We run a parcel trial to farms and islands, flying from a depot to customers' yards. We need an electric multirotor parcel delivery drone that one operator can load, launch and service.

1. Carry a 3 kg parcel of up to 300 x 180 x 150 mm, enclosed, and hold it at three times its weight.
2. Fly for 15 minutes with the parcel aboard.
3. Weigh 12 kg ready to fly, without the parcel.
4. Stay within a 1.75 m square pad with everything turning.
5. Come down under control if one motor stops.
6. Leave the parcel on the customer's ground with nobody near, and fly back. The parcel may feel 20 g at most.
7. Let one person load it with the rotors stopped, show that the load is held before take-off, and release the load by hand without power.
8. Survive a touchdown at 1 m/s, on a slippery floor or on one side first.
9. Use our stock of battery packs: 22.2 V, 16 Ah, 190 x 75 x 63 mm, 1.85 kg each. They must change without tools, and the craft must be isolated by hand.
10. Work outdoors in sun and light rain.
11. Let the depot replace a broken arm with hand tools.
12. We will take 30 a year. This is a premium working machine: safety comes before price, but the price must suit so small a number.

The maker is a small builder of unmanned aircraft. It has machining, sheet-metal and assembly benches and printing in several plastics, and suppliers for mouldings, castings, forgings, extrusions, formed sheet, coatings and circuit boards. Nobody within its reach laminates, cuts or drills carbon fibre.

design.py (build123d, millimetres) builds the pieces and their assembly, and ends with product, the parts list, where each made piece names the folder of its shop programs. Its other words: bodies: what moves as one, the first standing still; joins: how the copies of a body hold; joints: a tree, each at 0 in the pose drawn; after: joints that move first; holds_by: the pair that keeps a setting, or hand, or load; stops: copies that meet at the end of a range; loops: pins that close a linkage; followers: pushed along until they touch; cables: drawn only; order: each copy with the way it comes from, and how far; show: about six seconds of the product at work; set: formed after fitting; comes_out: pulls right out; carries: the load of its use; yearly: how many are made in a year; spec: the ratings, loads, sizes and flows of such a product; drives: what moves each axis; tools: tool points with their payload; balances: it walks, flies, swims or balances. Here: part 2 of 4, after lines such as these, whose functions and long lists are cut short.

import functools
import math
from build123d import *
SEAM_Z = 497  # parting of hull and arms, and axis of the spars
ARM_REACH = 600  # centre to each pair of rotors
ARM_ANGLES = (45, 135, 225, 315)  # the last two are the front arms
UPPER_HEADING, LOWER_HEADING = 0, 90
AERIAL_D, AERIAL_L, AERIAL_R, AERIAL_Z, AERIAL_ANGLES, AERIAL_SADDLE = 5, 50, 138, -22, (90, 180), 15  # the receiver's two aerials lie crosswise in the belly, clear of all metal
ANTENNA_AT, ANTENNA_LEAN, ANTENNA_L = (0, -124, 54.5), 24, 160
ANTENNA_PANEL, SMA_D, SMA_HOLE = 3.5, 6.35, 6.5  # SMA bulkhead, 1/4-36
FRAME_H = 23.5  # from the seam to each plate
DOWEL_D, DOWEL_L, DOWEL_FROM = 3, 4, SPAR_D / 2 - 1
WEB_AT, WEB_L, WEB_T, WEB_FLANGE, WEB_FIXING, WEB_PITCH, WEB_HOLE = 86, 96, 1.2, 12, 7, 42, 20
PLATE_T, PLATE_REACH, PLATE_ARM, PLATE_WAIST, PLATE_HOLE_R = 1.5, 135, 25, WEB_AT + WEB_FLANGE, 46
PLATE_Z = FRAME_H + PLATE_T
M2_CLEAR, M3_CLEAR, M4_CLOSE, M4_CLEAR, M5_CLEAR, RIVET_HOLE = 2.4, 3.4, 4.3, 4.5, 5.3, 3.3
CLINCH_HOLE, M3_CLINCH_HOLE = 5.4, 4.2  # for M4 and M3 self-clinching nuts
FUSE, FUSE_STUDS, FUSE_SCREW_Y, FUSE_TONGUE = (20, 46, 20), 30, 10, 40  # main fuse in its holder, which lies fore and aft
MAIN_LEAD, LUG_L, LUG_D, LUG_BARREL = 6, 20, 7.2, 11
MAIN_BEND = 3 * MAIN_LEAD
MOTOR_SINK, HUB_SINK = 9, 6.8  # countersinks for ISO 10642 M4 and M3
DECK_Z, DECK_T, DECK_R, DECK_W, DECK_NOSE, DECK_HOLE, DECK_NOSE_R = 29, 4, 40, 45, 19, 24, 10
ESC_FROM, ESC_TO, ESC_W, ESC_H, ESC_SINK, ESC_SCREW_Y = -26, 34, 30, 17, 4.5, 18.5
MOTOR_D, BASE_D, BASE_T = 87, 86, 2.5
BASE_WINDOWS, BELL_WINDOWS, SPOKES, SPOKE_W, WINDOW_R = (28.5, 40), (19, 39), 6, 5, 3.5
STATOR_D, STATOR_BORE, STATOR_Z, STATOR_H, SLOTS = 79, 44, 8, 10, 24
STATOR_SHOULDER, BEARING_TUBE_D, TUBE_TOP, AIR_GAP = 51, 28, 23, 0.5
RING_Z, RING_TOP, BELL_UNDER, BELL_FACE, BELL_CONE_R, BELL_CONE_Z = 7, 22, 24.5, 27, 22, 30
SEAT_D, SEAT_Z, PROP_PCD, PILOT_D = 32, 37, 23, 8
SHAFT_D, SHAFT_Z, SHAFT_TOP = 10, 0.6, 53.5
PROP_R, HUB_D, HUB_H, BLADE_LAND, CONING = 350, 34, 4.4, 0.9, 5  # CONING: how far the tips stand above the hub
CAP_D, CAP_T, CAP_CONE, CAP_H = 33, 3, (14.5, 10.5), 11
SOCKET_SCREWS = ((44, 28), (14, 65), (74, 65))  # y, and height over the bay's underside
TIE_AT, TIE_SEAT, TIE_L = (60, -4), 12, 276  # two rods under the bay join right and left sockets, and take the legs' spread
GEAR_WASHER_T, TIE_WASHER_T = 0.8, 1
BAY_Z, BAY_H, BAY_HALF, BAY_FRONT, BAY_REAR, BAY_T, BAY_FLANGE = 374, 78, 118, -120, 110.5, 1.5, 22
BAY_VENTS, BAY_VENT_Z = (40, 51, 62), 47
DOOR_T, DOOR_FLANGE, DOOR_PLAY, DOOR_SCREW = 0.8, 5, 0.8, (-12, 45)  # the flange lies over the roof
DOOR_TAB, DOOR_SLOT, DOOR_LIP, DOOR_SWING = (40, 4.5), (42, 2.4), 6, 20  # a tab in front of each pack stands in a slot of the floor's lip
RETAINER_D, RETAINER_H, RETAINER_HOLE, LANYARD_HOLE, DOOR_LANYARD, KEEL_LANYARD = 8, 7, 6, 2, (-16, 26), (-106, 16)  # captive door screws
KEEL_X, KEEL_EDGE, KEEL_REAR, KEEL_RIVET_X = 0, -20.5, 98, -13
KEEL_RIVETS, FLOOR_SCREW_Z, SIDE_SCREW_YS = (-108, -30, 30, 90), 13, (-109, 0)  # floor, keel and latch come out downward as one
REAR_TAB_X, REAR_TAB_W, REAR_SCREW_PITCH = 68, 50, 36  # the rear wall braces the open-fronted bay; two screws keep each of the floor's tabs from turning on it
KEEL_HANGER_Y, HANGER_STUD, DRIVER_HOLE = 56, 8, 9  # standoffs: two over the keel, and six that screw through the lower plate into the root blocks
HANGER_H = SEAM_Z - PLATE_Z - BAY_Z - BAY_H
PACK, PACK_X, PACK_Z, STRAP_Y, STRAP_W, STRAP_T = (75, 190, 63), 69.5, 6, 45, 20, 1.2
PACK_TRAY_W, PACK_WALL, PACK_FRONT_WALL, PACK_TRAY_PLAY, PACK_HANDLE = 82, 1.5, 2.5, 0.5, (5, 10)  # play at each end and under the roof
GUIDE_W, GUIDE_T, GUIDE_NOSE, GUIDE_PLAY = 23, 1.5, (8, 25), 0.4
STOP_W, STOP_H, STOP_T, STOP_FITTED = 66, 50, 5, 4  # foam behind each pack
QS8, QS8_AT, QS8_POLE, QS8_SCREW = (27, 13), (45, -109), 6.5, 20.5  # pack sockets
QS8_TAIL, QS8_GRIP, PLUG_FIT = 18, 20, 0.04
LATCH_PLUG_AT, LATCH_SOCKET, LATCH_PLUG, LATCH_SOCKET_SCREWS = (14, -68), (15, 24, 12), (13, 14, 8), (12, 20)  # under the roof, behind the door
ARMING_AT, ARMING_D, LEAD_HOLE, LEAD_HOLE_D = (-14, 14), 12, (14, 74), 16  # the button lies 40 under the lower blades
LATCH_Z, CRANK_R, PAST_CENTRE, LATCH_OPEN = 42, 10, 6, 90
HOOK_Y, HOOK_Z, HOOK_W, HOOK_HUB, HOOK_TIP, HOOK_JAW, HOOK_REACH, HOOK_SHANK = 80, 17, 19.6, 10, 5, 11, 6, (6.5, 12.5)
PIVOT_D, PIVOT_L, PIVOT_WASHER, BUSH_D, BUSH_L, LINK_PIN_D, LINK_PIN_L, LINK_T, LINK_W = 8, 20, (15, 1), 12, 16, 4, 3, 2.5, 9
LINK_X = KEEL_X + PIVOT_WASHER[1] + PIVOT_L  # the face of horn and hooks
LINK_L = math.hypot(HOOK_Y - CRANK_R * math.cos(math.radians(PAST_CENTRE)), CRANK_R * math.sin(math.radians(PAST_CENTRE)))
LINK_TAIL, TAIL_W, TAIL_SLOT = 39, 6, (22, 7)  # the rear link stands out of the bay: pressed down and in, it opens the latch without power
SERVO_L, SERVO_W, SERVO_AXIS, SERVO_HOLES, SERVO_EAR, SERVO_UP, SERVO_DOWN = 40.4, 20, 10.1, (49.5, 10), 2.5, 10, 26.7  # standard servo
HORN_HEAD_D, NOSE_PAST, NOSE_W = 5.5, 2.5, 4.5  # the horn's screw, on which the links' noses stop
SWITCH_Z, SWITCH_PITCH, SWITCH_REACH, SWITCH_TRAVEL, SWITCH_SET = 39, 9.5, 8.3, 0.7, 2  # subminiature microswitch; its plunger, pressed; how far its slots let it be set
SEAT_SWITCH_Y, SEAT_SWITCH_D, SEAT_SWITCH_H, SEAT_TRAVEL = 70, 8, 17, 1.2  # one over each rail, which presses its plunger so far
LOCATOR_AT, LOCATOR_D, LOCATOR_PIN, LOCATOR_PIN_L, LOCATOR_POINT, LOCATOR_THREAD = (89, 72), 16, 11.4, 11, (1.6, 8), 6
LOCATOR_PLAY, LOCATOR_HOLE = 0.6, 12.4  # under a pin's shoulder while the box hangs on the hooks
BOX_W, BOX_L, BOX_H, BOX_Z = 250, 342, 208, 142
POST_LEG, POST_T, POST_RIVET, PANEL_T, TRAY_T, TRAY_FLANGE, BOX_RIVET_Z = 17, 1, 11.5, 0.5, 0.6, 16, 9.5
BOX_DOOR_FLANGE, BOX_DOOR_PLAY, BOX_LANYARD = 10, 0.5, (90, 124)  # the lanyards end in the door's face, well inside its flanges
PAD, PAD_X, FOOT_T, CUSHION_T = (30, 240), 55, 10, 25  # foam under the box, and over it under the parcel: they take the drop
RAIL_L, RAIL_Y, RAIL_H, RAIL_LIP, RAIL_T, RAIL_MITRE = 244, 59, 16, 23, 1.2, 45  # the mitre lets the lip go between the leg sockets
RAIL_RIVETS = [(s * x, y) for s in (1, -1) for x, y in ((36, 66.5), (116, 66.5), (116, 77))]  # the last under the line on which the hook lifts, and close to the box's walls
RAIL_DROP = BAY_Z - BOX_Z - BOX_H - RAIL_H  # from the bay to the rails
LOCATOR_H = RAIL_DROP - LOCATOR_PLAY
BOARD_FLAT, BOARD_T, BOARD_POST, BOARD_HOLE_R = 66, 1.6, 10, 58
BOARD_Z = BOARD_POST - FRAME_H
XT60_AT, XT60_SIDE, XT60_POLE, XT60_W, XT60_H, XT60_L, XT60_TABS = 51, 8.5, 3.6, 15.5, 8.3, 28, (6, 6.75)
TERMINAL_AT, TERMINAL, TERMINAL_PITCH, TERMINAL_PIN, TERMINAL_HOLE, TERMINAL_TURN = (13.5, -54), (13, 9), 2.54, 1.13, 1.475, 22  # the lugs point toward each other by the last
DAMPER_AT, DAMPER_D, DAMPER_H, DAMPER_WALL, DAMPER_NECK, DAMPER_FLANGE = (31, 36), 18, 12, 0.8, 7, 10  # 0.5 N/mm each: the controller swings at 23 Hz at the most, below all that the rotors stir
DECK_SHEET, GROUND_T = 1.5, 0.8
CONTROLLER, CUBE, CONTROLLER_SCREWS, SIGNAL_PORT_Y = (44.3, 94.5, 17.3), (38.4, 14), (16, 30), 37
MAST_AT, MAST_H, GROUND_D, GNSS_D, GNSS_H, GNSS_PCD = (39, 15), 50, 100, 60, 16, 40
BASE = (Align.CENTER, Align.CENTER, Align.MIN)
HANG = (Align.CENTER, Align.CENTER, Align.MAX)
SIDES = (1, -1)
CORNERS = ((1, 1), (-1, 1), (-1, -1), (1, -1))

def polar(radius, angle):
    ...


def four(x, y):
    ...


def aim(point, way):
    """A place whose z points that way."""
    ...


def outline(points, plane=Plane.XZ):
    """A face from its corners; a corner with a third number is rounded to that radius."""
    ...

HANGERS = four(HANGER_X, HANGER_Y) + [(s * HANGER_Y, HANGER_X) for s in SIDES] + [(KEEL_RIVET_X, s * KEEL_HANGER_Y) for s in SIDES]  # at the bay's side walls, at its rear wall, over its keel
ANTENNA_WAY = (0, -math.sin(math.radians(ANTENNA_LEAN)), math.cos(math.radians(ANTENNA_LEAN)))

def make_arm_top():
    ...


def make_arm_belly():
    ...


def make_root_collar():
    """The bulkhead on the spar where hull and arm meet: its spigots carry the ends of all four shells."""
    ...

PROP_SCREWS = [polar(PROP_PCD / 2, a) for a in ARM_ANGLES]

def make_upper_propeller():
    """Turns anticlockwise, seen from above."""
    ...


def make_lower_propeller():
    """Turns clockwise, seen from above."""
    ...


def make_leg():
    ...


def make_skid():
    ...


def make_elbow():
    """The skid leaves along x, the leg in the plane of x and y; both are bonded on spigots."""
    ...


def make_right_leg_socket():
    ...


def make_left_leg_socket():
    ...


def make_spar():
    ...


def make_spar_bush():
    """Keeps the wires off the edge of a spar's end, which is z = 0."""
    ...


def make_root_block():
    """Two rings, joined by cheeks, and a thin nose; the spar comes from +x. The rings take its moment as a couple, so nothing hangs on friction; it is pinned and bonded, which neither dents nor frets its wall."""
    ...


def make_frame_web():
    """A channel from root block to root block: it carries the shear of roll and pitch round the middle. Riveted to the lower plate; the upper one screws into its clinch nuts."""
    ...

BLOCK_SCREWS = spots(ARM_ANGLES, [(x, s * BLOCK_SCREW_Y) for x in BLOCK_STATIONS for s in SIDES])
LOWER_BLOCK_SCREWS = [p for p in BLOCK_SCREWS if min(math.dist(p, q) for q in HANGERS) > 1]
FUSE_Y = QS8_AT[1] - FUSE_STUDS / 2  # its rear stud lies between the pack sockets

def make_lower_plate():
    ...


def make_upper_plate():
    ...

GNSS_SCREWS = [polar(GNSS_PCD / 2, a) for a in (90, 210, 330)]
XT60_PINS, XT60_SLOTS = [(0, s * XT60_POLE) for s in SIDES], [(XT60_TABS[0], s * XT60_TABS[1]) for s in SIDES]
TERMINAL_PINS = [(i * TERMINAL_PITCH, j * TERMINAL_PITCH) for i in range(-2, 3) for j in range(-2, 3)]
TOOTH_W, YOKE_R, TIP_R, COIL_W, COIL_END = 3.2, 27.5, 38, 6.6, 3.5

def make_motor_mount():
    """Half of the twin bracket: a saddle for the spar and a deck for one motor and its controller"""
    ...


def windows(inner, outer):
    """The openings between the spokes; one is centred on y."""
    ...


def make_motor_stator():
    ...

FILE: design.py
def make_motor_bell():
    """With its steel ring and magnets."""
    rim, inside = MOTOR_D / 2, STATOR_D / 2 + AIR_GAP
    with BuildPart() as bell:
        revolve(outline([(SHAFT_D / 2, BELL_UNDER), (inside, BELL_UNDER), (inside, RING_Z), (rim, RING_Z), (rim, RING_TOP - 0.3), (rim - 0.3, RING_TOP), (rim, RING_TOP + 0.3), (rim, BELL_FACE - 1),
                         (rim - 1, BELL_FACE), (BELL_CONE_R, BELL_FACE), (SEAT_D / 2, BELL_CONE_Z), (SEAT_D / 2, SEAT_Z), (SHAFT_D / 2, SEAT_Z)]), Axis.Z)
        extrude(windows(*BELL_WINDOWS), SEAT_Z, mode=Mode.SUBTRACT)
        with Locations(*PROP_SCREWS):
            Hole(1.5)  # M3
    return bell.part


def make_motor_shaft():
    """Its tip centres the propeller."""
    seat, pilot = SHAFT_D / 2, PILOT_D / 2
    with BuildPart() as shaft:
        revolve(outline([(0, SHAFT_Z), (seat, SHAFT_Z), (seat, SEAT_Z - 0.5), (pilot, SEAT_Z - 0.5), (pilot, SHAFT_TOP - 1), (pilot - 1, SHAFT_TOP), (0, SHAFT_TOP)]), Axis.Z)
    return shaft.part


def make_hub_plate():
    with BuildPart() as plate:
        revolve(outline([(PILOT_D / 2 + 0.1, 0), (CAP_D / 2, 0), (CAP_D / 2, CAP_T - 0.4), (CAP_D / 2 - 0.4, CAP_T), (CAP_CONE[0] / 2, CAP_T), (CAP_CONE[1] / 2, CAP_H), (PILOT_D / 2 + 0.1, CAP_H)]), Axis.Z)
        with Locations(*[(x, y, CAP_T) for x, y in PROP_SCREWS]):
            CounterSinkHole(M3_CLEAR / 2, HUB_SINK / 2, CAP_T, 90)
    return plate.part


def make_stator_windings():
    with BuildPart() as coil:
        with BuildSketch(Plane.YZ.offset(YOKE_R + 0.5)):
            with Locations((0, STATOR_Z + STATOR_H / 2)):
                SlotOverall(STATOR_H + 2 * COIL_END, COIL_W, rotation=90)
                Rectangle(TOOTH_W, STATOR_H, mode=Mode.SUBTRACT)
        extrude(amount=TIP_R - YOKE_R - 1)
    with BuildPart() as windings:
        with Locations(*[Rot(0, 0, 360 * k / SLOTS) for k in range(SLOTS)]):
            add(coil.part)
        with Locations((0, 0, STATOR_Z - COIL_END + 0.5)):
            Cylinder(YOKE_R + 2, 1.5, align=BASE)  # the wire from coil to coil
            Cylinder(YOKE_R - 0.5, 1.5, align=BASE, mode=Mode.SUBTRACT)
    return windings.part


def make_speed_controller():
    """In the mount's coordinates: its heat sink lies on the deck, on thermal paste."""
    under = DECK_Z - DECK_T
    with BuildPart() as unit:
        with BuildSketch(Plane.XY.offset(under)):
            with Locations(((ESC_FROM + ESC_TO) / 2, 0)):
                RectangleRounded(ESC_TO - ESC_FROM, ESC_W + 2, 3)
            SlotCenterToCenter(2 * ESC_SCREW_Y, 8, rotation=90)
            with Locations((0, ESC_SCREW_Y), (0, -ESC_SCREW_Y)):
                Circle(M3_CLEAR / 2, mode=Mode.SUBTRACT)
        extrude(amount=-ESC_SINK)
        with Locations(((ESC_FROM + ESC_TO) / 2, 0, under - ESC_SINK)):
            Box(ESC_TO - ESC_FROM, ESC_W, ESC_H - ESC_SINK, align=HANG)
        fillet(unit.edges().filter_by(Axis.X).group_by(Axis.Z)[0], 3)
    return unit.part


# ================================================================ Battery bay and cargo latch

def fold(points, t, plane):
    """The section of a sheet whose one face runs through square corners; the metal lies to its left, and bends have an inner radius of t."""
    ways = [(Vector(b) - Vector(a)).normalized() for a, b in zip(points, points[1:])]
    left = [Vector(-w.Y, w.X) * t for w in ways]
    near, far = [points[0]], [tuple(Vector(points[0]) + left[0])[:2]]
    for k, p in enumerate(points[1:-1]):
        outside = ways[k].cross(ways[k + 1]).Z > 0
        near.append((*p, t * (1 + outside)))
        far.append((*tuple(Vector(p) + left[k] + left[k + 1])[:2], t * (2 - outside)))
    return outline([*near, points[-1], tuple(Vector(points[-1]) + left[-1])[:2], *far[::-1]], plane)


def at_y(y):
    return Plane.XZ.offset(-y)


def at_x(x):
    return Plane.YZ.offset(x)


def pierce(places, d, depth):
    """Holes that enter at each place against its z."""
    with BuildPart() as holes:
        with Locations(*places):
            Cylinder(d / 2, depth, align=HANG)
    return holes.part


SOCKET_PLACES = [aim((i * BAY_HALF, j * y, z), (i, 0, 0)) for i, j in CORNERS for y, z in SOCKET_SCREWS]
TIE_PLACES = [aim((i * (BAY_HALF + TIE_SEAT), j * TIE_AT[0], TIE_AT[1]), (i, 0, 0)) for i in SIDES for j in SIDES]
REAR_SCREWS = [aim((i * REAR_TAB_X + j * REAR_SCREW_PITCH / 2, BAY_REAR, FLOOR_SCREW_Z), (0, 1, 0)) for i, j in CORNERS]
FLOOR_SCREWS = [aim((s * BAY_HALF, y, FLOOR_SCREW_Z), (s, 0, 0)) for s in SIDES for y in SIDE_SCREW_YS] + REAR_SCREWS
FLOOR_RIVETS = [aim((KEEL_RIVET_X, y, 0), (0, 0, -1)) for y in KEEL_RIVETS]
SEAT_SWITCHES = [aim((KEEL_RIVET_X, s * SEAT_SWITCH_Y, 0), (0, 0, -1)) for s in SIDES]
DRIVER_HOLES = [aim((x, y, 0), (0, 0, -1)) for x, y in HANGERS[6:]]
HANGER_PLACES = [Pos(x, y, BAY_H) for x, y in HANGERS]
REAR_HANGER_PLACES = HANGER_PLACES[4:6]  # close to the bend: their holes are drilled after it
QS8_PLACES = [Pos(s * QS8_AT[0], QS8_AT[1], BAY_H) for s in SIDES]
QS8_SCREWS = [p * Pos(s * QS8_SCREW, 0) for p in QS8_PLACES for s in SIDES]
LATCH_SOCKET_PLACE = Pos(*LATCH_PLUG_AT, BAY_H - BAY_T)
LATCH_SOCKET_FIXINGS = [LATCH_SOCKET_PLACE * Pos(0, y, BAY_T) for y in LATCH_SOCKET_SCREWS]
DOOR_PLACE = aim((DOOR_SCREW[0], BAY_FRONT, DOOR_SCREW[1]), (0, -1, 0))
ARMING_PLACE = aim((ARMING_AT[0], BAY_REAR, ARMING_AT[1]), (0, 1, 0))
SERVO_PLACE = Plane((KEEL_X, 0, LATCH_Z), (0, 1, 0), (1, 0, 0)).location
SERVO_MID = SERVO_AXIS - SERVO_L / 2
SERVO_EARS = [Pos(SERVO_MID + x, y) for x, y in four(SERVO_HOLES[0] / 2, SERVO_HOLES[1] / 2)]
SWITCH_PLACE = Plane((KEEL_X, -HOOK_Y - HOOK_TIP - SWITCH_REACH, SWITCH_Z), (0, 0, -1), (1, 0, 0)).location
SWITCH_HOLES = [Pos(s * SWITCH_PITCH / 2, 0) for s in SIDES]
PIVOTS = [aim((KEEL_X, s * HOOK_Y, HOOK_Z), (1, 0, 0)) for s in SIDES]
CRANK_PINS = [Vector(LINK_X, s * polar(CRANK_R, -PAST_CENTRE)[0], LATCH_Z + s * polar(CRANK_R, -PAST_CENTRE)[1]) for s in SIDES]
HOOK_PINS = [Vector(LINK_X, s * HOOK_Y, LATCH_Z) for s in SIDES]


def make_bay_hood():
    bend = BAY_REAR - 2 * BAY_T
    with BuildPart() as hood:
        extrude(fold([(BAY_HALF, 0), (BAY_HALF, BAY_H), (-BAY_HALF, BAY_H), (-BAY_HALF, 0)], BAY_T, at_y(BAY_FRONT)), bend - BAY_FRONT, dir=(0, 1, 0))
        extrude(fold([(BAY_REAR, 0), (BAY_REAR, BAY_H), (bend - 2, BAY_H)], BAY_T, Plane.YZ), BAY_HALF - 4, both=True)
        with BuildSketch(Plane.XY.offset(BAY_H)):
            with Locations(*[(s * QS8_AT[0], QS8_AT[1]) for s in SIDES]):
                RectangleRounded(QS8[0] + 0.5, QS8[1] + 0.5, 1)
            with Locations(LEAD_HOLE):
                Circle(LEAD_HOLE_D / 2)
        extrude(amount=-BAY_T, mode=Mode.SUBTRACT)
        with BuildSketch(at_y(BAY_REAR)):  # vents behind the packs
            with Locations(*[(s * x, BAY_VENT_Z) for s in SIDES for x in BAY_VENTS]):
                SlotOverall(38, 7, rotation=90)
            with Locations((LINK_X + LINK_PIN_L / 2, LATCH_Z - 4)):
                SlotOverall(*TAIL_SLOT, rotation=90)
        extrude(amount=BAY_T, mode=Mode.SUBTRACT)
        for places, d in ((SOCKET_PLACES, CLINCH_HOLE), (FLOOR_SCREWS + HANGER_PLACES, M4_CLEAR), (QS8_SCREWS + LATCH_SOCKET_FIXINGS, M3_CLEAR), ([ARMING_PLACE], ARMING_D + 0.2)):
            add(pierce(places, d, BAY_T), mode=Mode.SUBTRACT)
    return hood.part


def make_bay_floor():
    half, rear = BAY_HALF - BAY_T, BAY_REAR - BAY_T
    bend = rear - 2 * BAY_T
    with BuildPart() as floor:
        extrude(fold([(-half, BAY_FLANGE), (-half, 0), (half, 0), (half, BAY_FLANGE)], BAY_T, at_y(BAY_FRONT)), bend - BAY_FRONT, dir=(0, 1, 0))
        for s in SIDES:
            extrude(fold([(bend - 2, 0), (rear, 0), (rear, BAY_FLANGE)], BAY_T, at_x(s * REAR_TAB_X)), REAR_TAB_W / 2, both=True)
        with BuildSketch():
            with Locations((0, BAY_FRONT)):
                RectangleRounded(2 * PACK_X + DOOR_SLOT[0] + 20, 2 * DOOR_LIP, 3)
        extrude(amount=BAY_T)
        with BuildSketch():
            with Locations(*[(LINK_X - PIVOT_L / 2, s * (HOOK_Y + 9)) for s in SIDES]):
                RectangleRounded(HOOK_W + 2.4, 38, 2)  # for the hooks
            with Locations(*[(s * PACK_X, BAY_FRONT - 0.2) for s in SIDES]):
                SlotOverall(*DOOR_SLOT)
            with Locations(*[(i * PACK_X + j * 26.5, 0) for i, j in CORNERS]):
                RectangleRounded(19, 110, 8)  # air for the packs
            with Locations((KEEL_X + 13, 0)):
                RectangleRounded(20, 112, 8)  # drains the latch
            with Locations(*four(*LOCATOR_AT)):
                Circle(M3_CLEAR / 2)
        extrude(amount=BAY_T, mode=Mode.SUBTRACT)
        for places, d in ((FLOOR_SCREWS, CLINCH_HOLE), (FLOOR_RIVETS, RIVET_HOLE), (DRIVER_HOLES, DRIVER_HOLE), (SEAT_SWITCHES, SEAT_SWITCH_D + 0.4)):
            add(pierce(places, d, 2 * BAY_T), mode=Mode.SUBTRACT)
    return floor.part


def make_keel():
    """The wall between the packs: it carries the latch, and ties floor and roof together"""
    bend, top = BAY_FRONT + 2 * BAY_T, BAY_H - BAY_T
    with BuildPart() as keel:
        extrude(fold([(KEEL_EDGE, BAY_T), (KEEL_X, BAY_T), (KEEL_X, top), (KEEL_EDGE, top)], BAY_T, at_y(bend)), KEEL_REAR - bend, dir=(0, 1, 0))
        extrude(fold([(KEEL_EDGE, BAY_FRONT), (KEEL_X, BAY_FRONT), (KEEL_X, bend + 2)], BAY_T, Plane.XY.offset(DOOR_SCREW[1])), 12, both=True)
        with BuildSketch(at_x(KEEL_X)):
            with Locations((SERVO_MID, LATCH_Z)):
                RectangleRounded(SERVO_L + 0.5, SERVO_W + 0.5, 0.8)
            with Locations((58, 51), (-58, 51)):
                Circle(11)
            with Locations(*[tuple((SWITCH_PLACE * p).position)[1:] for p in SWITCH_HOLES]):
                SlotCenterToCenter(SWITCH_SET, M2_CLEAR)
            with Locations(KEEL_LANYARD):
                Circle(LANYARD_HOLE / 2)
        extrude(amount=-BAY_T, mode=Mode.SUBTRACT)
        for places, d in (([SERVO_PLACE * p for p in SERVO_EARS], M3_CLEAR), (PIVOTS, M5_CLEAR), (FLOOR_RIVETS, RIVET_HOLE), (HANGER_PLACES[6:], M4_CLEAR), ([DOOR_PLACE], CLINCH_HOLE),
                          (DRIVER_HOLES, DRIVER_HOLE), (SEAT_SWITCHES, SEAT_SWITCH_D + 0.4)):
            add(pierce(places, d, 2 * BAY_T), mode=Mode.SUBTRACT)
    return keel.part


def make_bay_door():
    """It stands on the floor's lip and swings shut; the pack trays push on it at its tabs."""
    face, top = BAY_FRONT - DOOR_T, BAY_H + DOOR_PLAY + DOOR_T
    with BuildPart() as door:
        extrude(fold([(face + DOOR_FLANGE, top), (face, top), (face, BAY_T)], DOOR_T, Plane.YZ), BAY_HALF, both=True)
        with BuildSketch(at_y(BAY_FRONT)):
            with Locations(*[(s * PACK_X, BAY_T) for s in SIDES]):
                RectangleRounded(DOOR_TAB[0], 2 * DOOR_TAB[1], 2)
        extrude(amount=DOOR_T)
        add(pierce([DOOR_PLACE * Pos(0, 0, DOOR_T)], RETAINER_HOLE, DOOR_T), mode=Mode.SUBTRACT)
        add(pierce([aim((DOOR_LANYARD[0], face, DOOR_LANYARD[1]), (0, -1, 0))], LANYARD_HOLE, DOOR_T), mode=Mode.SUBTRACT)
    return door.part


HOOK_LEVER, HOOK_THREAD = LATCH_Z - HOOK_Z, 7
HOOK_GRIP = -(HOOK_Z + RAIL_DROP + RAIL_T + 0.05)  # the jaw's face, under the pivot


def hook_outline():
    """About its pivot; x points away from the box's middle. The jaw is as deep as the pins are long, so it stalls on a rail that isn't seated."""
    inner, outer = HOOK_SHANK
    return outline([(-HOOK_TIP, HOOK_LEVER + HOOK_TIP, 4.5), (-HOOK_HUB, -8.5, 6), (inner, -12, 4.5), (inner, HOOK_GRIP, 4.5), (2 - HOOK_REACH, HOOK_GRIP, 2), (-HOOK_REACH, HOOK_GRIP - 1, 1),
                    (-HOOK_REACH, HOOK_GRIP - HOOK_JAW, 1), (outer, HOOK_GRIP - HOOK_JAW + 3, 6), (outer, -5, 8), (HOOK_TIP, 13, 10), (HOOK_TIP, HOOK_LEVER + HOOK_TIP, 4.5)], Plane.XY)


def make_cargo_hook():
    with BuildPart() as hook:
        extrude(hook_outline(), HOOK_W / 2, both=True)
        Hole(BUSH_D / 2)
        with Locations((0, HOOK_LEVER)):
            Hole(1.25)
        with Locations(*[aim((0, HOOK_LEVER, s * HOOK_W / 2), (0, 0, s)) for s in SIDES]):
            Hole(1.5, HOOK_THREAD)  # M3 from both sides: one hook serves front and rear
        chamfer([e for e in hook.edges().filter_by(GeomType.CIRCLE) if e.is_closed and abs(e.radius - BUSH_D / 2) < 0.01], 0.4)
    return hook.part


def make_latch_link():
    """From the crank pin along x. Past centre, its nose lies on the head of the horn's screw"""
    tilt = math.degrees(math.asin((LATCH_Z - CRANK_PINS[0].Z) / LINK_L))
    x, y = polar(CRANK_R, 180 - PAST_CENTRE - tilt)
    tip, face, half = x - NOSE_PAST, y + HORN_HEAD_D / 2 + 0.02, LINK_W / 2
    with BuildPart() as link:
        with BuildSketch():
            with Locations((LINK_L / 2, 0)):
                SlotCenterToCenter(LINK_L, LINK_W)
            with Locations((LINK_L + LINK_TAIL / 2, 0)):
                SlotOverall(LINK_TAIL, TAIL_W)
            add(outline([(tip, face, 1), (-half, face, 1.5), (-half, 0), (3 * half, 0), (3 * half, half), (0, face + NOSE_W, 8), (tip, face + NOSE_W, 3)], Plane.XY))
        extrude(amount=LINK_T)
        with Locations((0, 0), (LINK_L, 0)):
            Hole(LINK_PIN_D / 2)
    return link.part


def make_locating_pin():
    """Hangs under the bay: its point finds the rail's hole from 5 aside, and the box is lifted against its shoulder while the hooks close."""
    tip = -LOCATOR_H - LOCATOR_PIN_L
    with BuildPart() as pin:
        revolve(outline([(0, 0), (LOCATOR_D / 2, 0), (LOCATOR_D / 2, 0.5 - LOCATOR_H), (LOCATOR_D / 2 - 0.5, -LOCATOR_H), (LOCATOR_PIN / 2, -LOCATOR_H),
                         (LOCATOR_PIN / 2, tip + LOCATOR_POINT[1]), (LOCATOR_POINT[0] / 2, tip), (0, tip)]), Axis.Z)
        Cylinder(1.5, LOCATOR_THREAD, align=HANG, mode=Mode.SUBTRACT)  # M3
        Cylinder(1.25, LOCATOR_THREAD + 1.5, align=HANG, mode=Mode.SUBTRACT)
    return pin.part


PACK_TRAY_ENDS, PACK_TRAY_TOP = (BAY_FRONT + PACK_TRAY_PLAY, BAY_REAR - BAY_T - PACK_TRAY_PLAY), BAY_H - BAY_T - PACK_TRAY_PLAY


def make_pack_tray():
    """A pack is strapped into it on the bench. It slides in on its runners, is drawn out by the bar in front, and keeps the pack off all metal"""
    (front, rear), half, inside, deck = PACK_TRAY_ENDS, PACK_TRAY_W / 2, PACK_TRAY_W / 2 - PACK_WALL, PACK_Z - PACK_WALL
    start, end, middle = -PACK[1] / 2 - PACK_FRONT_WALL, PACK[1] / 2 + STOP_FITTED + PACK_WALL, PACK_Z + PACK[2] / 2
    with BuildPart() as tray:
        extrude(outline([(front, BAY_T, 1), (rear - 6, BAY_T, 3), (rear, deck + 1), (rear, PACK_TRAY_TOP - 4), (rear - 6, PACK_TRAY_TOP, 3), (start, PACK_TRAY_TOP, 3), (front, BAY_T + PACK_HANDLE[1], 1)], Plane.YZ), half, both=True)
        Box(2 * inside, 300, 200, mode=Mode.SUBTRACT)
        with Locations((0, start, deck)):
            Box(2 * inside, end - start, PACK_Z + PACK[2] - deck, align=(Align.CENTER, Align.MIN, Align.MIN))
        with Locations((0, -PACK[1] / 2, PACK_Z)):
            Box(2 * inside, PACK[1] + STOP_FITTED, PACK[2], align=(Align.CENTER, Align.MIN, Align.MIN), mode=Mode.SUBTRACT)
        with BuildSketch(Plane.YZ):  # the bar
            with Locations((front, deck - 0.5)):
                RectangleRounded(PACK_HANDLE[0], BAY_T + PACK_HANDLE[1] - deck, 1.5, align=Align.MIN)
        extrude(amount=inside, both=True)
        with BuildSketch(Plane.XY.offset(BAY_T)):  # runners, each side of the guide and clear of the straps
            with Locations(*[(s * (GUIDE_W / 2 + GUIDE_PLAY + 1), y) for s in SIDES for y in (-STRAP_Y - 31, 0, STRAP_Y + 31)]):
                SlotOverall(38, 2, rotation=90)
        extrude(amount=deck - BAY_T)
        with BuildSketch(Plane.YZ):  # air for the pack
            with Locations((0, middle)):
                with GridLocations(47, 1, 4, 1):
                    RectangleRounded(38, 46, 8)
        extrude(amount=half, both=True, mode=Mode.SUBTRACT)
        with BuildSketch(at_y(start)):  # for the pack's leads
            with Locations((0, PACK_Z + 14)):
                RectangleRounded(2 * inside - 6, PACK_TRAY_TOP, 8, align=(Align.CENTER, Align.MIN))
        extrude(amount=-PACK_FRONT_WALL, mode=Mode.SUBTRACT)
        with BuildSketch(Plane.XY.offset(deck)):
            with Locations(*four((PACK[0] / 2 + inside) / 2, STRAP_Y)):
                Rectangle(inside - PACK[0] / 2, STRAP_W + 2)
            with GridLocations(1, STRAP_Y, 1, 4):
                RectangleRounded(GUIDE_W - 4, 22, 6)
        extrude(amount=PACK_WALL, mode=Mode.SUBTRACT)
    return tray.part


def make_tray_guide():
    """One strip from the door to the back, on an elastic adhesive; its nose leads the tray's runners in"""
    front, rear, half = BAY_FRONT + 2, PACK[1] / 2, GUIDE_W / 2
    with BuildPart() as guide:
        extrude(outline([(-half, rear, 2), (-half, front + GUIDE_NOSE[1], 20), (-GUIDE_NOSE[0] / 2, front, 3), (GUIDE_NOSE[0] / 2, front, 3), (half, front + GUIDE_NOSE[1], 20), (half, rear, 2)], Plane.XY), GUIDE_T, dir=(0, 0, 1))
    return guide.part


def foam_pad(size, thickness):
    with BuildPart() as pad:
        with BuildSketch():
            RectangleRounded(*size, 4)
        extrude(amount=thickness)
    return pad.part


def make_rear_stop():
    return foam_pad((STOP_W, STOP_H), STOP_T)


# ================================================================ Box

TRAY_W, TRAY_L = BOX_W - 2 * (POST_T + PANEL_T), BOX_L - 2 * (POST_T + PANEL_T)
RIVET_LEVELS = (BOX_RIVET_Z, BOX_H - BOX_RIVET_Z)
SIDE_RIVETS = [aim((i * BOX_W / 2, j * (BOX_L / 2 - POST_RIVET), z), (i, 0, 0)) for i, j in CORNERS for z in RIVET_LEVELS]
FRONT_RIVETS, REAR_RIVETS = ([aim((i * (BOX_W / 2 - POST_RIVET), j * BOX_L / 2, z), (0, j, 0)) for i in SIDES for z in RIVET_LEVELS] for j in (-1, 1))
BOX_DOOR_SCREWS = [aim((0, BOX_L / 2, z), (0, 1, 0)) for z in RIVET_LEVELS]
LID_RIVETS = [aim((x, s * y, BOX_H - TRAY_T), (0, 0, -1)) for s in SIDES for x, y in RAIL_RIVETS]
PANEL_RIVETS = [aim((i * BOX_W / 2, j * (BOX_L / 2 - POST_RIVET), BOX_H / 2), (i, 0, 0)) for i, j in CORNERS] + [aim((i * (BOX_W / 2 - POST_RIVET), -BOX_L / 2, BOX_H / 2), (0, -1, 0)) for i in SIDES]
POST_LEVELS, RIVET_NUT_D, RIVET_NUT_HEAD = (*RIVET_LEVELS, BOX_H / 2), 6, 0.2
BOX_DOOR_HALF, BOX_DOOR_FACE = BOX_W / 2 - POST_LEG - BOX_DOOR_PLAY, BOX_L / 2 - POST_T + RIVET_NUT_HEAD + TRAY_T


def box_tray(z, up):
    """Floor or lid: four flanges; the rear one stands out to the posts, since the door lies between them."""
    half, front, rear, rim, bend = TRAY_W / 2, -TRAY_L / 2, TRAY_L / 2 + PANEL_T, z + up * TRAY_FLANGE, 2 * TRAY_T
    with BuildPart() as tray:
        extrude(fold([(-up * half, rim), (-up * half, z), (up * half, z), (up * half, rim)], TRAY_T, at_y(front + bend)), rear - front - 2 * bend, dir=(0, 1, 0))
        extrude(fold([(front, rim), (front, z), (rear, z), (rear, rim)][::up], TRAY_T, Plane.YZ), half - bend - 0.5, both=True)
        level = up < 0
        add(pierce((SIDE_RIVETS + FRONT_RIVETS + REAR_RIVETS)[level::2], RIVET_HOLE, 4), mode=Mode.SUBTRACT)
        add(pierce([BOX_DOOR_SCREWS[level]], RIVET_NUT_D, 4), mode=Mode.SUBTRACT)
    return tray.part


def make_box_floor():
    return box_tray(0, 1)


def make_box_lid():
    with BuildPart() as lid:
        add(box_tray(BOX_H, -1))
        add(pierce(LID_RIVETS, RIVET_HOLE, TRAY_T), mode=Mode.SUBTRACT)
    return lid.part


def make_box_post():
    """Its corner is the z axis; the legs run along -x and -y."""
    with BuildPart() as post:
        extrude(fold([(0, -POST_LEG), (0, 0), (-POST_LEG, 0)], POST_T, Plane.XY), BOX_H)
        add(pierce([p for z in POST_LEVELS for p in (aim((0, -POST_RIVET, z), (1, 0, 0)), aim((-POST_RIVET, 0, z), (0, 1, 0)))], RIVET_HOLE, POST_T), mode=Mode.SUBTRACT)
    return post.part


def box_panel(width):
    """Riveted to the posts, and bonded and so sealed to the flanges of floor and lid."""
    with BuildPart() as panel:
        with BuildSketch():
            RectangleRounded(width - 6, BOX_H, 1)
            with Locations(*[(s * (width / 2 - POST_RIVET), z - BOX_H / 2) for s in SIDES for z in POST_LEVELS]):
                Circle(RIVET_HOLE / 2 + 0.15, mode=Mode.SUBTRACT)
        extrude(amount=PANEL_T)
    return panel.part


def make_box_side():
    return box_panel(BOX_L)


def make_box_front():
    return box_panel(BOX_W)


def make_box_door():
    """A pan whose face is y = 0: two flanges lap lid and floor, two stand in between the posts"""
    low, high, bend = -BOX_DOOR_PLAY - TRAY_T, BOX_H + BOX_DOOR_PLAY + TRAY_T, BOX_DOOR_HALF - 2 * TRAY_T
    with BuildPart() as door:
        extrude(fold([(-BOX_DOOR_FLANGE, low), (0, low), (0, high), (-BOX_DOOR_FLANGE, high)], TRAY_T, Plane.YZ), bend - 0.5, both=True)
        extrude(fold([(BOX_DOOR_HALF, -BOX_DOOR_FLANGE), (BOX_DOOR_HALF, 0), (-BOX_DOOR_HALF, 0), (-BOX_DOOR_HALF, -BOX_DOOR_FLANGE)], TRAY_T, Plane.XY.offset(BOX_H / 2)), BOX_H / 2 - TRAY_FLANGE - 1, both=True)
        add(pierce([aim((0, 0, z), (0, 1, 0)) for z in RIVET_LEVELS], RETAINER_HOLE, TRAY_T), mode=Mode.SUBTRACT)
        add(pierce([aim((s * BOX_LANYARD[0], 0, BOX_LANYARD[1]), (0, 1, 0)) for s in SIDES], LANYARD_HOLE, TRAY_T), mode=Mode.SUBTRACT)
    return door.part


def make_box_foot():
    return foam_pad(PAD, FOOT_T)


def make_parcel_cushion():
    return foam_pad(PAD, CUSHION_T)


RAIL_END = RAIL_L / 2 - RAIL_H / 2 * math.tan(math.radians(RAIL_MITRE))  # half way up the mitre
RAIL_HOLES = [(x, -1, y - RAIL_Y, RIVET_HOLE) for x, y in RAIL_RIVETS] + [(s * LOCATOR_AT[0], 1, LOCATOR_AT[1] - RAIL_Y, LOCATOR_HOLE) for s in SIDES]  # along, in foot or lip, from the back, diameter


def make_hanger_rail():
    """A stock channel with its back on z = 0. The hook reaches under its lip, and its foot is riveted straight below, so nothing prises the lid."""
    with BuildPart() as rail:
        with BuildSketch():
            Trapezoid(RAIL_L, RAIL_H, 90 - RAIL_MITRE)
        extrude(amount=RAIL_LIP)
        with Locations((0, 0, RAIL_T)):
            Box(RAIL_L, RAIL_H - 2 * RAIL_T, RAIL_LIP, align=BASE, mode=Mode.SUBTRACT)
        for x, s, z, d in RAIL_HOLES:
            with Locations(aim((x, s * RAIL_H / 2, z), (0, s, 0))):
                Cylinder(d / 2, RAIL_T, align=HANG, mode=Mode.SUBTRACT)
    return rail.part


# ================================================================ Bought parts

def turned(points):
    with BuildPart() as part:
        revolve(outline(points), Axis.Z)
    return part.part


def make_screw(kind, d, length):
    """The shank points to -z from the face that bears."""
    r = d / 2
    cap = {2: 1.9, 3: 2.75, 5: 4.25}.get(d)
    head = {"cap": [(r, 0), (cap, 0), (cap, d), (0, d)], "button": [(r, 0), (0.95 * d, 0), (0.95 * d, 0.1 * d), (0.75 * d, 0.38 * d), (0.4 * d, 0.55 * d), (0, 0.55 * d)],
            "sunk": [(r, -0.62 * d), (1.12 * d, 0), (0, 0)], "tapping": [(r, 0), (2.75, 0), (2.75, 1.4), (1.8, 2.4), (0, 2.4)]}[kind]
    tip = [(0.3, -length), (r, 2.3 - length)] if kind == "tapping" else [(r - 0.12 * d, -length), (r, 0.12 * d - length)]
    with BuildPart() as screw:
        revolve(outline([(0, -length), *tip, *head]), Axis.Z)
        with BuildSketch(Plane.XY.offset(head[-1][1])):
            if kind == "tapping":
                Rectangle(2.8, 0.7)
                Rectangle(0.7, 2.8)
            else:
                RegularPolygon({2: 1.5, 3: 2.5, 5: 4}[d] / 2 if kind == "cap" else {3: 2, 4: 2.5, 6: 4}[d] / 2, 6, major_radius=False)
        extrude(amount=-0.4 * d, mode=Mode.SUBTRACT)
    return screw.part

def hexagon(flats, height, bore):
    """A nut or a standoff on z = 0."""
    with BuildPart() as part:
        with BuildSketch():
            RegularPolygon(flats / 2, 6, major_radius=False)
            Circle(bore / 2, mode=Mode.SUBTRACT)
        extrude(amount=height)
    return part.part


def make_lock_nut(d, flats, body, height):
    with BuildPart() as nut:
        add(hexagon(flats, body, d))
        Cylinder(flats / 2 - 0.2, height, align=BASE)
        Hole(d / 2)
    return nut.part


def sleeve(bore, outside, low, high):
    return turned([(bore / 2, low), (outside / 2, low), (outside / 2, high), (bore / 2, high)])


def make_shoulder_screw(d, length, thread, thread_l, head_d, head_h):
    with BuildPart() as screw:
        revolve(outline([(0, -thread_l), (thread / 2, -thread_l), (thread / 2, 0), (d / 2 - 0.02, 0), (d / 2 - 0.02, length), (head_d / 2, length), (head_d / 2, length + head_h), (0, length + head_h)]), Axis.Z)
        with BuildSketch(Plane.XY.offset(length + head_h)):
            RegularPolygon(d / 4, 6, major_radius=False)
        extrude(amount=-0.6 * head_h, mode=Mode.SUBTRACT)
    return screw.part


def make_bush():
    with BuildPart() as bush:
        Cylinder(BUSH_D / 2, BUSH_L, align=BASE)
        Hole(PIVOT_D / 2)
        chamfer(bush.edges().filter_by(GeomType.CIRCLE), 0.3)
    return bush.part


def make_spring_pin():
    """ISO 8752, as it sits in its hole."""
    r, bore = DOWEL_D / 2, DOWEL_D / 2 - 0.6
    with BuildPart() as pin:
        revolve(outline([(bore, 0), (r - 0.25, 0), (r, 0.6), (r, DOWEL_L - 0.6), (r - 0.25, DOWEL_L), (bore, DOWEL_L)]), Axis.Z, revolution_arc=350)
    return pin.part


LINK_Z = BAY_Z + BAY_H + QS8_TAIL - SEAM_Z  # where the leads leave the pack sockets, from the seam
FUSE_LUGS = [aim((0, y, LINK_Z + MAIN_BEND), (s * (QS8_AT[0] - QS8_POLE), QS8_AT[1] - y, 0)) for s in SIDES for y in [FUSE_Y + s * FUSE_STUDS / 2]]  # from each stud toward its socket


def make_fuse_holder():
    """With the two sleeved lugs that leave under its cover."""
    with BuildPart() as holder:
        add(unit(FUSE, 2, [(0, s * FUSE_SCREW_Y) for s in SIDES]))
        with Locations((0, 0, FUSE[2] / 2 - 1)):
            Box(FUSE[0], FUSE[1], 0.6, mode=Mode.SUBTRACT)  # where its cover lifts off
            Box(FUSE[0] - 1, FUSE[1] - 1, 0.6)
        with Locations(*[Pos(0, -FUSE_Y, FRAME_H) * lug for lug in FUSE_LUGS]):
            Cylinder(LUG_D / 2, LUG_L, align=BASE)
    return holder.part


def make_corner_hanger():
    with BuildPart() as hanger:
        add(hexagon(7, HANGER_H / 2, 4))
        with BuildSketch(Plane.XY.offset(HANGER_H / 2)):
            RegularPolygon(3.5, 6, major_radius=False)
        extrude(amount=HANGER_H / 2)
        with Locations((0, 0, HANGER_H)):
            Cylinder(2, HANGER_STUD, align=BASE)
    return hanger.part


def make_grommet(hole, bore, panel):
    """z = 0 is one face of the sheet."""
    rim = hole / 2 + 2
    return turned([(bore / 2, 2), (rim, 2), (rim, 0), (hole / 2, 0), (hole / 2, -panel), (rim, -panel), (rim, -panel - 2), (bore / 2, -panel - 2)])


def make_rivet(grip):
    """A blind rivet of 3.2, as set."""
    return turned([(0, 0.5), (1, 0.5), (1, 1.2), (2.2, 1), (3.3, 0.4), (3.3, 0), (1.6, 0), (1.6, -grip), (2.3, -grip), (2.3, -grip - 1.3), (1.6, -grip - 2.8), (0, -grip - 2.8)])


def unit(size, radius, holes=()):
    """A cased unit that stands on z = 0, with M3 holes from below."""
    with BuildPart() as case:
        Box(*size, align=BASE)
        fillet(case.edges(), radius)
        for place in holes:
            with Locations(place):
                Cylinder(1.5, 6, align=BASE, mode=Mode.SUBTRACT)
    return case.part


def make_flight_controller():
    with BuildPart() as controller:
        add(unit(CONTROLLER, 2, four(*CONTROLLER_SCREWS)))
        with Locations((0, 0, CONTROLLER[2] - 2)):
            add(unit((CUBE[0], CUBE[0], CUBE[1] + 2), 1.5))
        with Locations(*[(x, s * y, CONTROLLER[2]) for s in SIDES for x in (-11, 11) for y in (27, 37)]):
            Box(13, 4.5, 8, mode=Mode.SUBTRACT)  # spare sockets
        with Locations(*[(x, y, 8) for x, y in four(CONTROLLER[0] / 2, SIGNAL_PORT_Y)]):
            Box(3, 11, 4.5)  # plugs of the speed controllers' signal leads
    return controller.part


def make_satellite_receiver():
    with BuildPart() as puck:
        revolve(outline([(0, 0), (GNSS_D / 2, 0), (GNSS_D / 2, GNSS_H, 6), (0, GNSS_H)]), Axis.Z)
        with Locations(*GNSS_SCREWS):
            Cylinder(1.5, 6, align=BASE, mode=Mode.SUBTRACT)
    return puck.part


def make_damper():
    """A hollow ball whose thin wall bulges; its necks snap into the upper plate and the tray."""
    neck, flange, bore, ball, shoulder = DAMPER_NECK / 2, DAMPER_FLANGE / 2, DAMPER_NECK / 2 - 1.2, DAMPER_D / 2, 1
    with BuildPart() as damper:
        with BuildSketch(Plane.XZ):
            with BuildLine():
                for z, s, sheet in ((0, -1, PLATE_T), (DAMPER_H, 1, DECK_SHEET)):
                    Polyline((flange, z - s * shoulder), (flange, z), (neck, z), (neck, z + s * sheet), (flange, z + s * sheet), (neck, z + s * (sheet + 2)), (bore, z + s * (sheet + 2)),
                             (bore, z - s * (shoulder + DAMPER_WALL)), (flange - 0.2, z - s * (shoulder + DAMPER_WALL)))
                ThreePointArc((flange, shoulder), (ball, DAMPER_H / 2), (flange, DAMPER_H - shoulder))
                ThreePointArc((flange - 0.2, shoulder + DAMPER_WALL), (ball - DAMPER_WALL, DAMPER_H / 2), (flange - 0.2, DAMPER_H - shoulder - DAMPER_WALL))
            make_face()
        revolve(axis=Axis.Z)
    return damper.part


def make_servo_case():
    with BuildPart() as case:
        with Locations((SERVO_MID, 0, -SERVO_DOWN)):
            Box(SERVO_L, SERVO_W, SERVO_UP + SERVO_DOWN, align=BASE)
        fillet(case.edges().filter_by(Axis.Z), 1)
        with BuildSketch():
            with Locations((SERVO_MID, 0)):
                RectangleRounded(54.5, SERVO_W, 1.6)
            with Locations(*SERVO_EARS):
                Circle(2.2, mode=Mode.SUBTRACT)
        extrude(amount=SERVO_EAR)
        with Locations((0, 0, SERVO_UP)):
            Cylinder(6.5, 1.6, align=BASE)
            Cylinder(3, 8, mode=Mode.SUBTRACT)
    return case.part


HORN_TOP, HORN_T, SPLINE_D, SPLINE_TOP = LINK_X - KEEL_X, 5, 5.9, 15.6


def make_servo_output():
    return turned([(0, SERVO_UP - 3.9), (SPLINE_D / 2, SERVO_UP - 3.9), (SPLINE_D / 2, SPLINE_TOP), (1.5, SPLINE_TOP), (1.5, SPLINE_TOP - 6), (0, SPLINE_TOP - 6)])


def make_servo_horn():
    """Two arms; its socket takes the servo's spline of 25 teeth."""
    with BuildPart() as horn:
        revolve(outline([(SPLINE_D / 2, SERVO_UP + 2), (4.5, SERVO_UP + 2), (4.5, HORN_TOP), (1.6, HORN_TOP), (1.6, SPLINE_TOP), (SPLINE_D / 2, SPLINE_TOP)]), Axis.Z)
        with BuildSketch(Plane.XY.offset(HORN_TOP)):
            SlotCenterToCenter(2 * CRANK_R, 8)
            Circle(1.6, mode=Mode.SUBTRACT)
            with Locations((CRANK_R, 0), (-CRANK_R, 0)):
                Circle(1.5, mode=Mode.SUBTRACT)
        extrude(amount=-HORN_T)
    return horn.part


PLUNGER = aim((-2.5, SWITCH_REACH, 3.2), (0, 1, 0))


def make_microswitch():
    with BuildPart() as switch:
        with Locations((0, 2.2, 0)):
            Box(19.8, 10.2, 6.4, align=BASE)
        with Locations(PLUNGER):
            Cylinder(1.05, 4, align=HANG, mode=Mode.SUBTRACT)
        with Locations(*[(x, -6, 3.2) for x in (-8, 0.8, 8)]):
            Box(0.5, 6.4, 3.2)
        with Locations(*SWITCH_HOLES):
            Hole(M2_CLEAR / 2)
    return switch.part


def make_seat_switch():
    """Its barrel goes down through keel and floor; z is from the floor's underside, and points down."""
    return turned([(0, -SEAT_SWITCH_H), (5, -SEAT_SWITCH_H), (5, -2 * BAY_T), (SEAT_SWITCH_D / 2, -2 * BAY_T), (SEAT_SWITCH_D / 2, 4.5), (1.8, 4.5), (1.8, -3), (0, -3)])


def make_strap():
    """Round a pack and the deck of its tray; z is from the bay's underside."""
    low, top = PACK_Z - PACK_WALL, PACK_Z + PACK[2]
    with BuildPart() as strap:
        for grow, mode in ((STRAP_T, Mode.ADD), (0, Mode.SUBTRACT)):
            half = PACK[0] / 2 + grow
            extrude(outline([(-half, low - grow, 0.1 + grow), (half, low - grow, 0.1 + grow), (half, top + grow, 3 + grow), (-half, top + grow, 3 + grow)]), STRAP_W / 2, both=True, mode=mode)
        with Locations((0, 0, top + STRAP_T)):
            Box(50, STRAP_W, STRAP_T, align=BASE)  # where its ends lap
    return strap.part


def make_pack_socket():
    """QS8 panel socket: its flange lies on the roof, its mouth looks down, and its hood covers the solder cups."""
    with BuildPart() as socket:
        with BuildSketch():
            SlotCenterToCenter(2 * QS8_SCREW, 9)
            with Locations((QS8_SCREW, 0), (-QS8_SCREW, 0)):
                Circle(1.5, mode=Mode.SUBTRACT)
        extrude(amount=3)
        with BuildSketch(Plane.XY.offset(-BAY_T)):
            RectangleRounded(*QS8, 1.5)
        extrude(amount=BAY_T + QS8_TAIL)
        with BuildSketch(Plane.XY.offset(-BAY_T)):
            RectangleRounded(QS8[0] - 2, QS8[1] - 2, 1)
        extrude(amount=9, mode=Mode.SUBTRACT)
    return socket.part


def make_pack_plug():
    with BuildPart() as plug:
        with BuildSketch(Plane.XY.offset(-BAY_T)):
            RectangleRounded(*QS8, 1.5)
        extrude(amount=-QS8_GRIP)
        with BuildSketch(Plane.XY.offset(-BAY_T)):
            RectangleRounded(QS8[0] - 2 + PLUG_FIT, QS8[1] - 2 + PLUG_FIT, 1)
        extrude(amount=8.5)
    return plug.part


LATCH_PLUG_NOSE, LATCH_PLUG_Z = (11, 8, 6), -LATCH_SOCKET[2] / 2 - 1


def make_latch_socket():
    """Hangs under the roof, with its mouth at y = 0 toward the door."""
    with BuildPart() as socket:
        Box(*LATCH_SOCKET, align=(Align.CENTER, Align.MIN, Align.MAX))
        fillet(socket.edges().filter_by(Axis.Y).group_by(Axis.Z)[0], 1.5)
        with Locations((0, 0, LATCH_PLUG_Z)):
            Box(*LATCH_PLUG_NOSE, align=(Align.CENTER, Align.MIN, Align.CENTER), mode=Mode.SUBTRACT)
        with Locations(*[(0, y) for y in LATCH_SOCKET_SCREWS]):
            Hole(1.5, 5)  # M3
    return socket.part


def make_latch_plug():
    with BuildPart() as plug:
        with Locations((0, 0, LATCH_PLUG_Z)):
            Box(*LATCH_PLUG, align=(Align.CENTER, Align.MAX, Align.CENTER))
            Box(LATCH_PLUG_NOSE[0] + PLUG_FIT, LATCH_PLUG_NOSE[1] - 0.5, LATCH_PLUG_NOSE[2] + PLUG_FIT, align=(Align.CENTER, Align.MIN, Align.CENTER))
        with Locations((0, -2, LATCH_PLUG_Z - LATCH_PLUG[2] / 2)):
            Box(4, 9, 2, align=(Align.CENTER, Align.MAX, Align.MAX))  # its catch
    return plug.part


def make_drive_connector():
    """XT60 board socket with the lead's plug on it; the wires leave along x."""
    half = XT60_W / 2
    with BuildPart() as pair:
        extrude(outline([(-half, 0), (half, 0, 2.5), (half, XT60_H, 2.5), (-half, XT60_H)], Plane.YZ.offset(2)), XT60_L - 2)
        extrude(outline([(-2, -XT60_POLE - 1.5), (2, -half + 1), (2, half - 2.5), (-2, XT60_POLE + 1.5)], Plane.XY), XT60_H - 2, dir=(0, 0, 1))
        with Locations((8, 0, XT60_H)):
            Box(0.6, XT60_W, 1, mode=Mode.SUBTRACT)  # where they part
        with Locations(*XT60_PINS):
            Cylinder(1.2, 2 * BOARD_T + 2)
    return pair.part


LUG_Z = TERMINAL[1] + 3


def make_battery_terminal():
    """A block with 25 press-fit pins and an M6 thread."""
    with BuildPart() as terminal:
        Box(TERMINAL[0], TERMINAL[0], TERMINAL[1], align=BASE)
        with Locations(*TERMINAL_PINS):
            Box(TERMINAL_PIN, TERMINAL_PIN, BOARD_T + 1.5, align=HANG)  # their corners cut into the holes' plating
        with Locations((0, 0, TERMINAL[1])):
            Hole(3, TERMINAL[1] - 0.5)
    return terminal.part


def make_terminal_lug():
    """Its palm lies on z = 0, and the lead leaves along -y."""
    with BuildPart() as lug:
        with BuildSketch():
            Circle(6)
            Rectangle(LUG_D - 1, LUG_L - LUG_BARREL + 2, align=(Align.CENTER, Align.MAX))
        extrude(amount=1.5)
        with Locations(aim((0, -LUG_L, LUG_Z - TERMINAL[1]), (0, 1, 0))):
            Cylinder(LUG_D / 2, LUG_BARREL, align=BASE)
        Hole(3.2)
    return lug.part


def make_antenna_socket():
    with BuildPart() as socket:
        with Locations((0, 0, -ANTENNA_PANEL - 2)):
            add(hexagon(8, 2, 2))
        with Locations((0, 0, -ANTENNA_PANEL - 1)):
            Cylinder(SMA_D / 2, ANTENNA_PANEL + 8, align=BASE)
            Cylinder(2, 8, align=HANG)
    return socket.part


def make_whip():
    return turned([(0, 9), (4, 9), (4, 34), (3.4, 38), (3, ANTENNA_L, 2.5), (0, ANTENNA_L)])


THUMB_SCREW_L, THUMB_THREAD = 13, 5.5


def make_thumb_screw():
    """Captive: once its thread has left the nut, its waist hangs in the retainer."""
    waist = THUMB_THREAD - THUMB_SCREW_L
    return turned([(0, -THUMB_SCREW_L), (1.5, -THUMB_SCREW_L), (2, 0.5 - THUMB_SCREW_L), (2, waist), (1.45, waist + 0.5), (1.45, 0), (4, 0), (4, 2), (7, 2), (7, 5.5, 0.6), (0, 5.5)])


def make_screw_retainer():
    """Stands on a door's face, and is crimped in its hole."""
    return turned([(2.3, -TRAY_T), (RETAINER_HOLE / 2, -TRAY_T), (RETAINER_HOLE / 2, 0), (RETAINER_D / 2, 0), (RETAINER_D / 2, RETAINER_H), (2, RETAINER_H), (2, RETAINER_H - 1.5), (2.3, RETAINER_H - 1.5)])


# ================================================================ Places

AIRFRAME, BAY, BOX = Pos(0, 0, SEAM_Z), Pos(0, 0, BAY_Z), Pos(0, 0, BOX_Z)
FLIP = Rot(180, 0, 0)
ARMS = [AIRFRAME * Rot(0, 0, a) for a in ARM_ANGLES]
DECKS = [(a, s) for s in SIDES for a in ARM_ANGLES]  # rotors 1 to 4 above, 5 to 8 below
MOUNTS = [AIRFRAME * Rot(0, 0, a) * Pos(ARM_REACH, 0) * Rot(90 - 90 * s, 0, 0) for a, s in DECKS]
MOTORS = [m * Pos(0, 0, DECK_Z) for m in MOUNTS]
HUBS = [Pos(*polar(ARM_REACH, a), SEAM_Z) * Rot(0, 0, UPPER_HEADING if s > 0 else LOWER_HEADING) for a, s in DECKS]
ROTORS = [hub * Rot(90 - 90 * s, 0, 0) * Pos(0, 0, DECK_Z) for hub, (a, s) in zip(HUBS, DECKS)]
PROP_Z, CAP_Z = DECK_Z + SEAT_Z + HUB_H / 2, SEAT_Z + HUB_H
ANTENNA = AIRFRAME * aim(ANTENNA_AT, ANTENNA_WAY)
BOARD = AIRFRAME * Pos(0, 0, BOARD_Z)
DRIVE_PLUGS = [BOARD * Rot(0, 0, a) * Pos(XT60_AT, s * XT60_SIDE, BOARD_T) for a, s in DECKS]
TERMINALS = [BOARD * Pos(s * TERMINAL_AT[0], TERMINAL_AT[1], BOARD_T) for s in SIDES]
LUGS = [p * Pos(0, 0, TERMINAL[1]) * Rot(0, 0, -s * TERMINAL_TURN) for p, s in zip(TERMINALS, SIDES)]
GROUND_Z = PLATE_Z + MAST_H
SOCKETS = {(i, j): Rot(0, 0, 90 - 90 * i) * Pos(BAY_HALF, 0, BAY_Z) for i, j in CORNERS}
DOOR_FACES = [BAY * DOOR_PLACE * Pos(0, 0, DOOR_T)] + [BOX * aim((0, BOX_DOOR_FACE, z), (0, 1, 0)) for z in RIVET_LEVELS]


def over(points, z):
    return [AIRFRAME * Pos(x, y, z) for x, y in points]


def under(points, z):
    return [p * FLIP for p in over(points, z)]


def behind(places, depth):
    """The far side of a wall, looking away from it."""
    return [p * Pos(0, 0, -depth) * FLIP for p in places]


if __name__ == "__main__":
    arm_top, arm_belly, collar, spar, mount = make_arm_top(), make_arm_belly(), make_root_collar(), make_spar(), make_motor_mount()
    block, web = make_root_block(), make_frame_web()
    stator, windings, bell, shaft, cap, esc = make_motor_stator(), make_stator_windings(), make_motor_bell(), make_motor_shaft(), make_hub_plate(), make_speed_controller()
    upper_propeller, lower_propeller = make_upper_propeller(), make_lower_propeller()
    leg, skid, elbow, right_socket, left_socket = make_leg(), make_skid(), make_elbow(), make_right_leg_socket(), make_left_leg_socket()
    hook, link, locator = make_cargo_hook(), make_latch_link(), make_locating_pin()
    pack_tray, guide, rear_stop = make_pack_tray(), make_tray_guide(), make_rear_stop()
    post, side, rail, foot, cushion = make_box_post(), make_box_side(), make_hanger_rail(), make_box_foot(), make_parcel_cushion()
    dowel, spar_bush = make_spring_pin(), make_spar_bush()
    m3x5, m3x6, m3x8, m3x10, m4x6, m4x8, m4x10, m6x8 = (make_screw("button", *size) for size in ((3, 5), (3, 6), (3, 8), (3, 10), (4, 6), (4, 8), (4, 10), (6, 8)))
    m2x10, m3x20, m5x30 = (make_screw("cap", *size) for size in ((2, 10), (3, 20), (5, 30)))
    motor_screw, prop_screw, shell_screw = make_screw("sunk", 4, 10), make_screw("sunk", 3, 16), make_screw("tapping", 2.9, 13)
    thumb_screw, retainer, tie_rod = make_thumb_screw(), make_screw_retainer(), turned([(0, 0), (2, 0), (2, -TIE_L), (0, -TIE_L)])
    m2_nut, m3_nut, m4_nut, m5_nut, insert = hexagon(4, 1.6, 2), make_lock_nut(3, 5.5, 2.4, 4), make_lock_nut(4, 7, 3.2, 5), make_lock_nut(5, 8, 4.7, 6.2), sleeve(3, 4, -6, 0)
    gear_washer, tie_washer, pivot_washer = sleeve(4.3, 9, 0, GEAR_WASHER_T), sleeve(4.3, 12, 0, TIE_WASHER_T), sleeve(M5_CLEAR, PIVOT_WASHER[0], 0, PIVOT_WASHER[1])
    clinch_nut = turned([(2, -0.9), (CLINCH_HOLE / 2, -0.9), (CLINCH_HOLE / 2, 0), (3.95, 0), (3.95, 2), (2, 2)])
    web_nut = turned([(1.5, -0.9), (M3_CLINCH_HOLE / 2, -0.9), (M3_CLINCH_HOLE / 2, 0), (3.15, 0), (3.15, 1.5), (1.5, 1.5)])
    rivet_nut = turned([(2, RIVET_NUT_HEAD), (3.5, RIVET_NUT_HEAD), (3.5, 0), (RIVET_NUT_D / 2, 0), (RIVET_NUT_D / 2, -TRAY_T), (3.8, -TRAY_T), (3.8, -1.8), (RIVET_NUT_D / 2, -2.2), (RIVET_NUT_D / 2, -7), (2, -7)])
    web_rivet, bay_rivet, rail_rivet = (make_rivet(grip) for grip in (PLATE_T + WEB_T, 2 * BAY_T, RAIL_T + TRAY_T))
    post_rivet, short_rivet, panel_rivet = (make_rivet(POST_T + under) for under in (PANEL_T + TRAY_T, TRAY_T, PANEL_T))
    board_post, mast, hanger, corner_hanger, damper = hexagon(5.5, BOARD_POST, 3), hexagon(5.5, MAST_H, 3), hexagon(7, HANGER_H, 4), make_corner_hanger(), make_damper()
    pivot_sleeve, link_pin, bush = sleeve(M5_CLEAR, PIVOT_D - 0.04, 0, PIVOT_L), make_shoulder_screw(LINK_PIN_D, LINK_PIN_L, 3, 4.5, 7, 3), make_bush()
    pack, strap, pack_socket, pack_plug = unit(PACK, 3), make_strap(), make_pack_socket(), make_pack_plug()
    connector, terminal, lug = make_drive_connector(), make_battery_terminal(), make_terminal_lug()
    aerial = turned([(0, -AERIAL_L / 2), (AERIAL_D / 2, -AERIAL_L / 2, 1.5), (AERIAL_D / 2, AERIAL_L / 2), (0, AERIAL_L / 2)])
    seat_switch, seat_plunger, seat_nut = make_seat_switch(), turned([(0, 0), (1.75, 0), (1.75, RAIL_DROP, 1), (0, RAIL_DROP)]), hexagon(11, 3, SEAT_SWITCH_D)
    grommet = make_grommet(LEAD_HOLE_D, 12, BAY_T)
    button = turned([(0, 2), (4, 2), (4, 1.5), (6, 1.5), (7, 0.8), (7, 0), (ARMING_D / 2, 0), (ARMING_D / 2, -12), (4, -12), (4, -16), (0, -16)])
    hooks = [BAY * Plane((LINK_X - PIVOT_L / 2, s * HOOK_Y, HOOK_Z), (0, s, 0), (s, 0, 0)).location for s in SIDES]

    assembly = Compound(children=[
        AIRFRAME * Pos(0, 0, -PLATE_Z) * make_lower_plate(),  # Lower plate-1
        AIRFRAME * Pos(0, 0, FRAME_H) * make_upper_plate(),  # Upper plate-1
        *[a * block for a in ARMS],  # Root block
        *[p * m4x8 for p in under(LOWER_BLOCK_SCREWS, -PLATE_Z) + over(BLOCK_SCREWS, PLATE_Z)],  # Block screw, thread lock
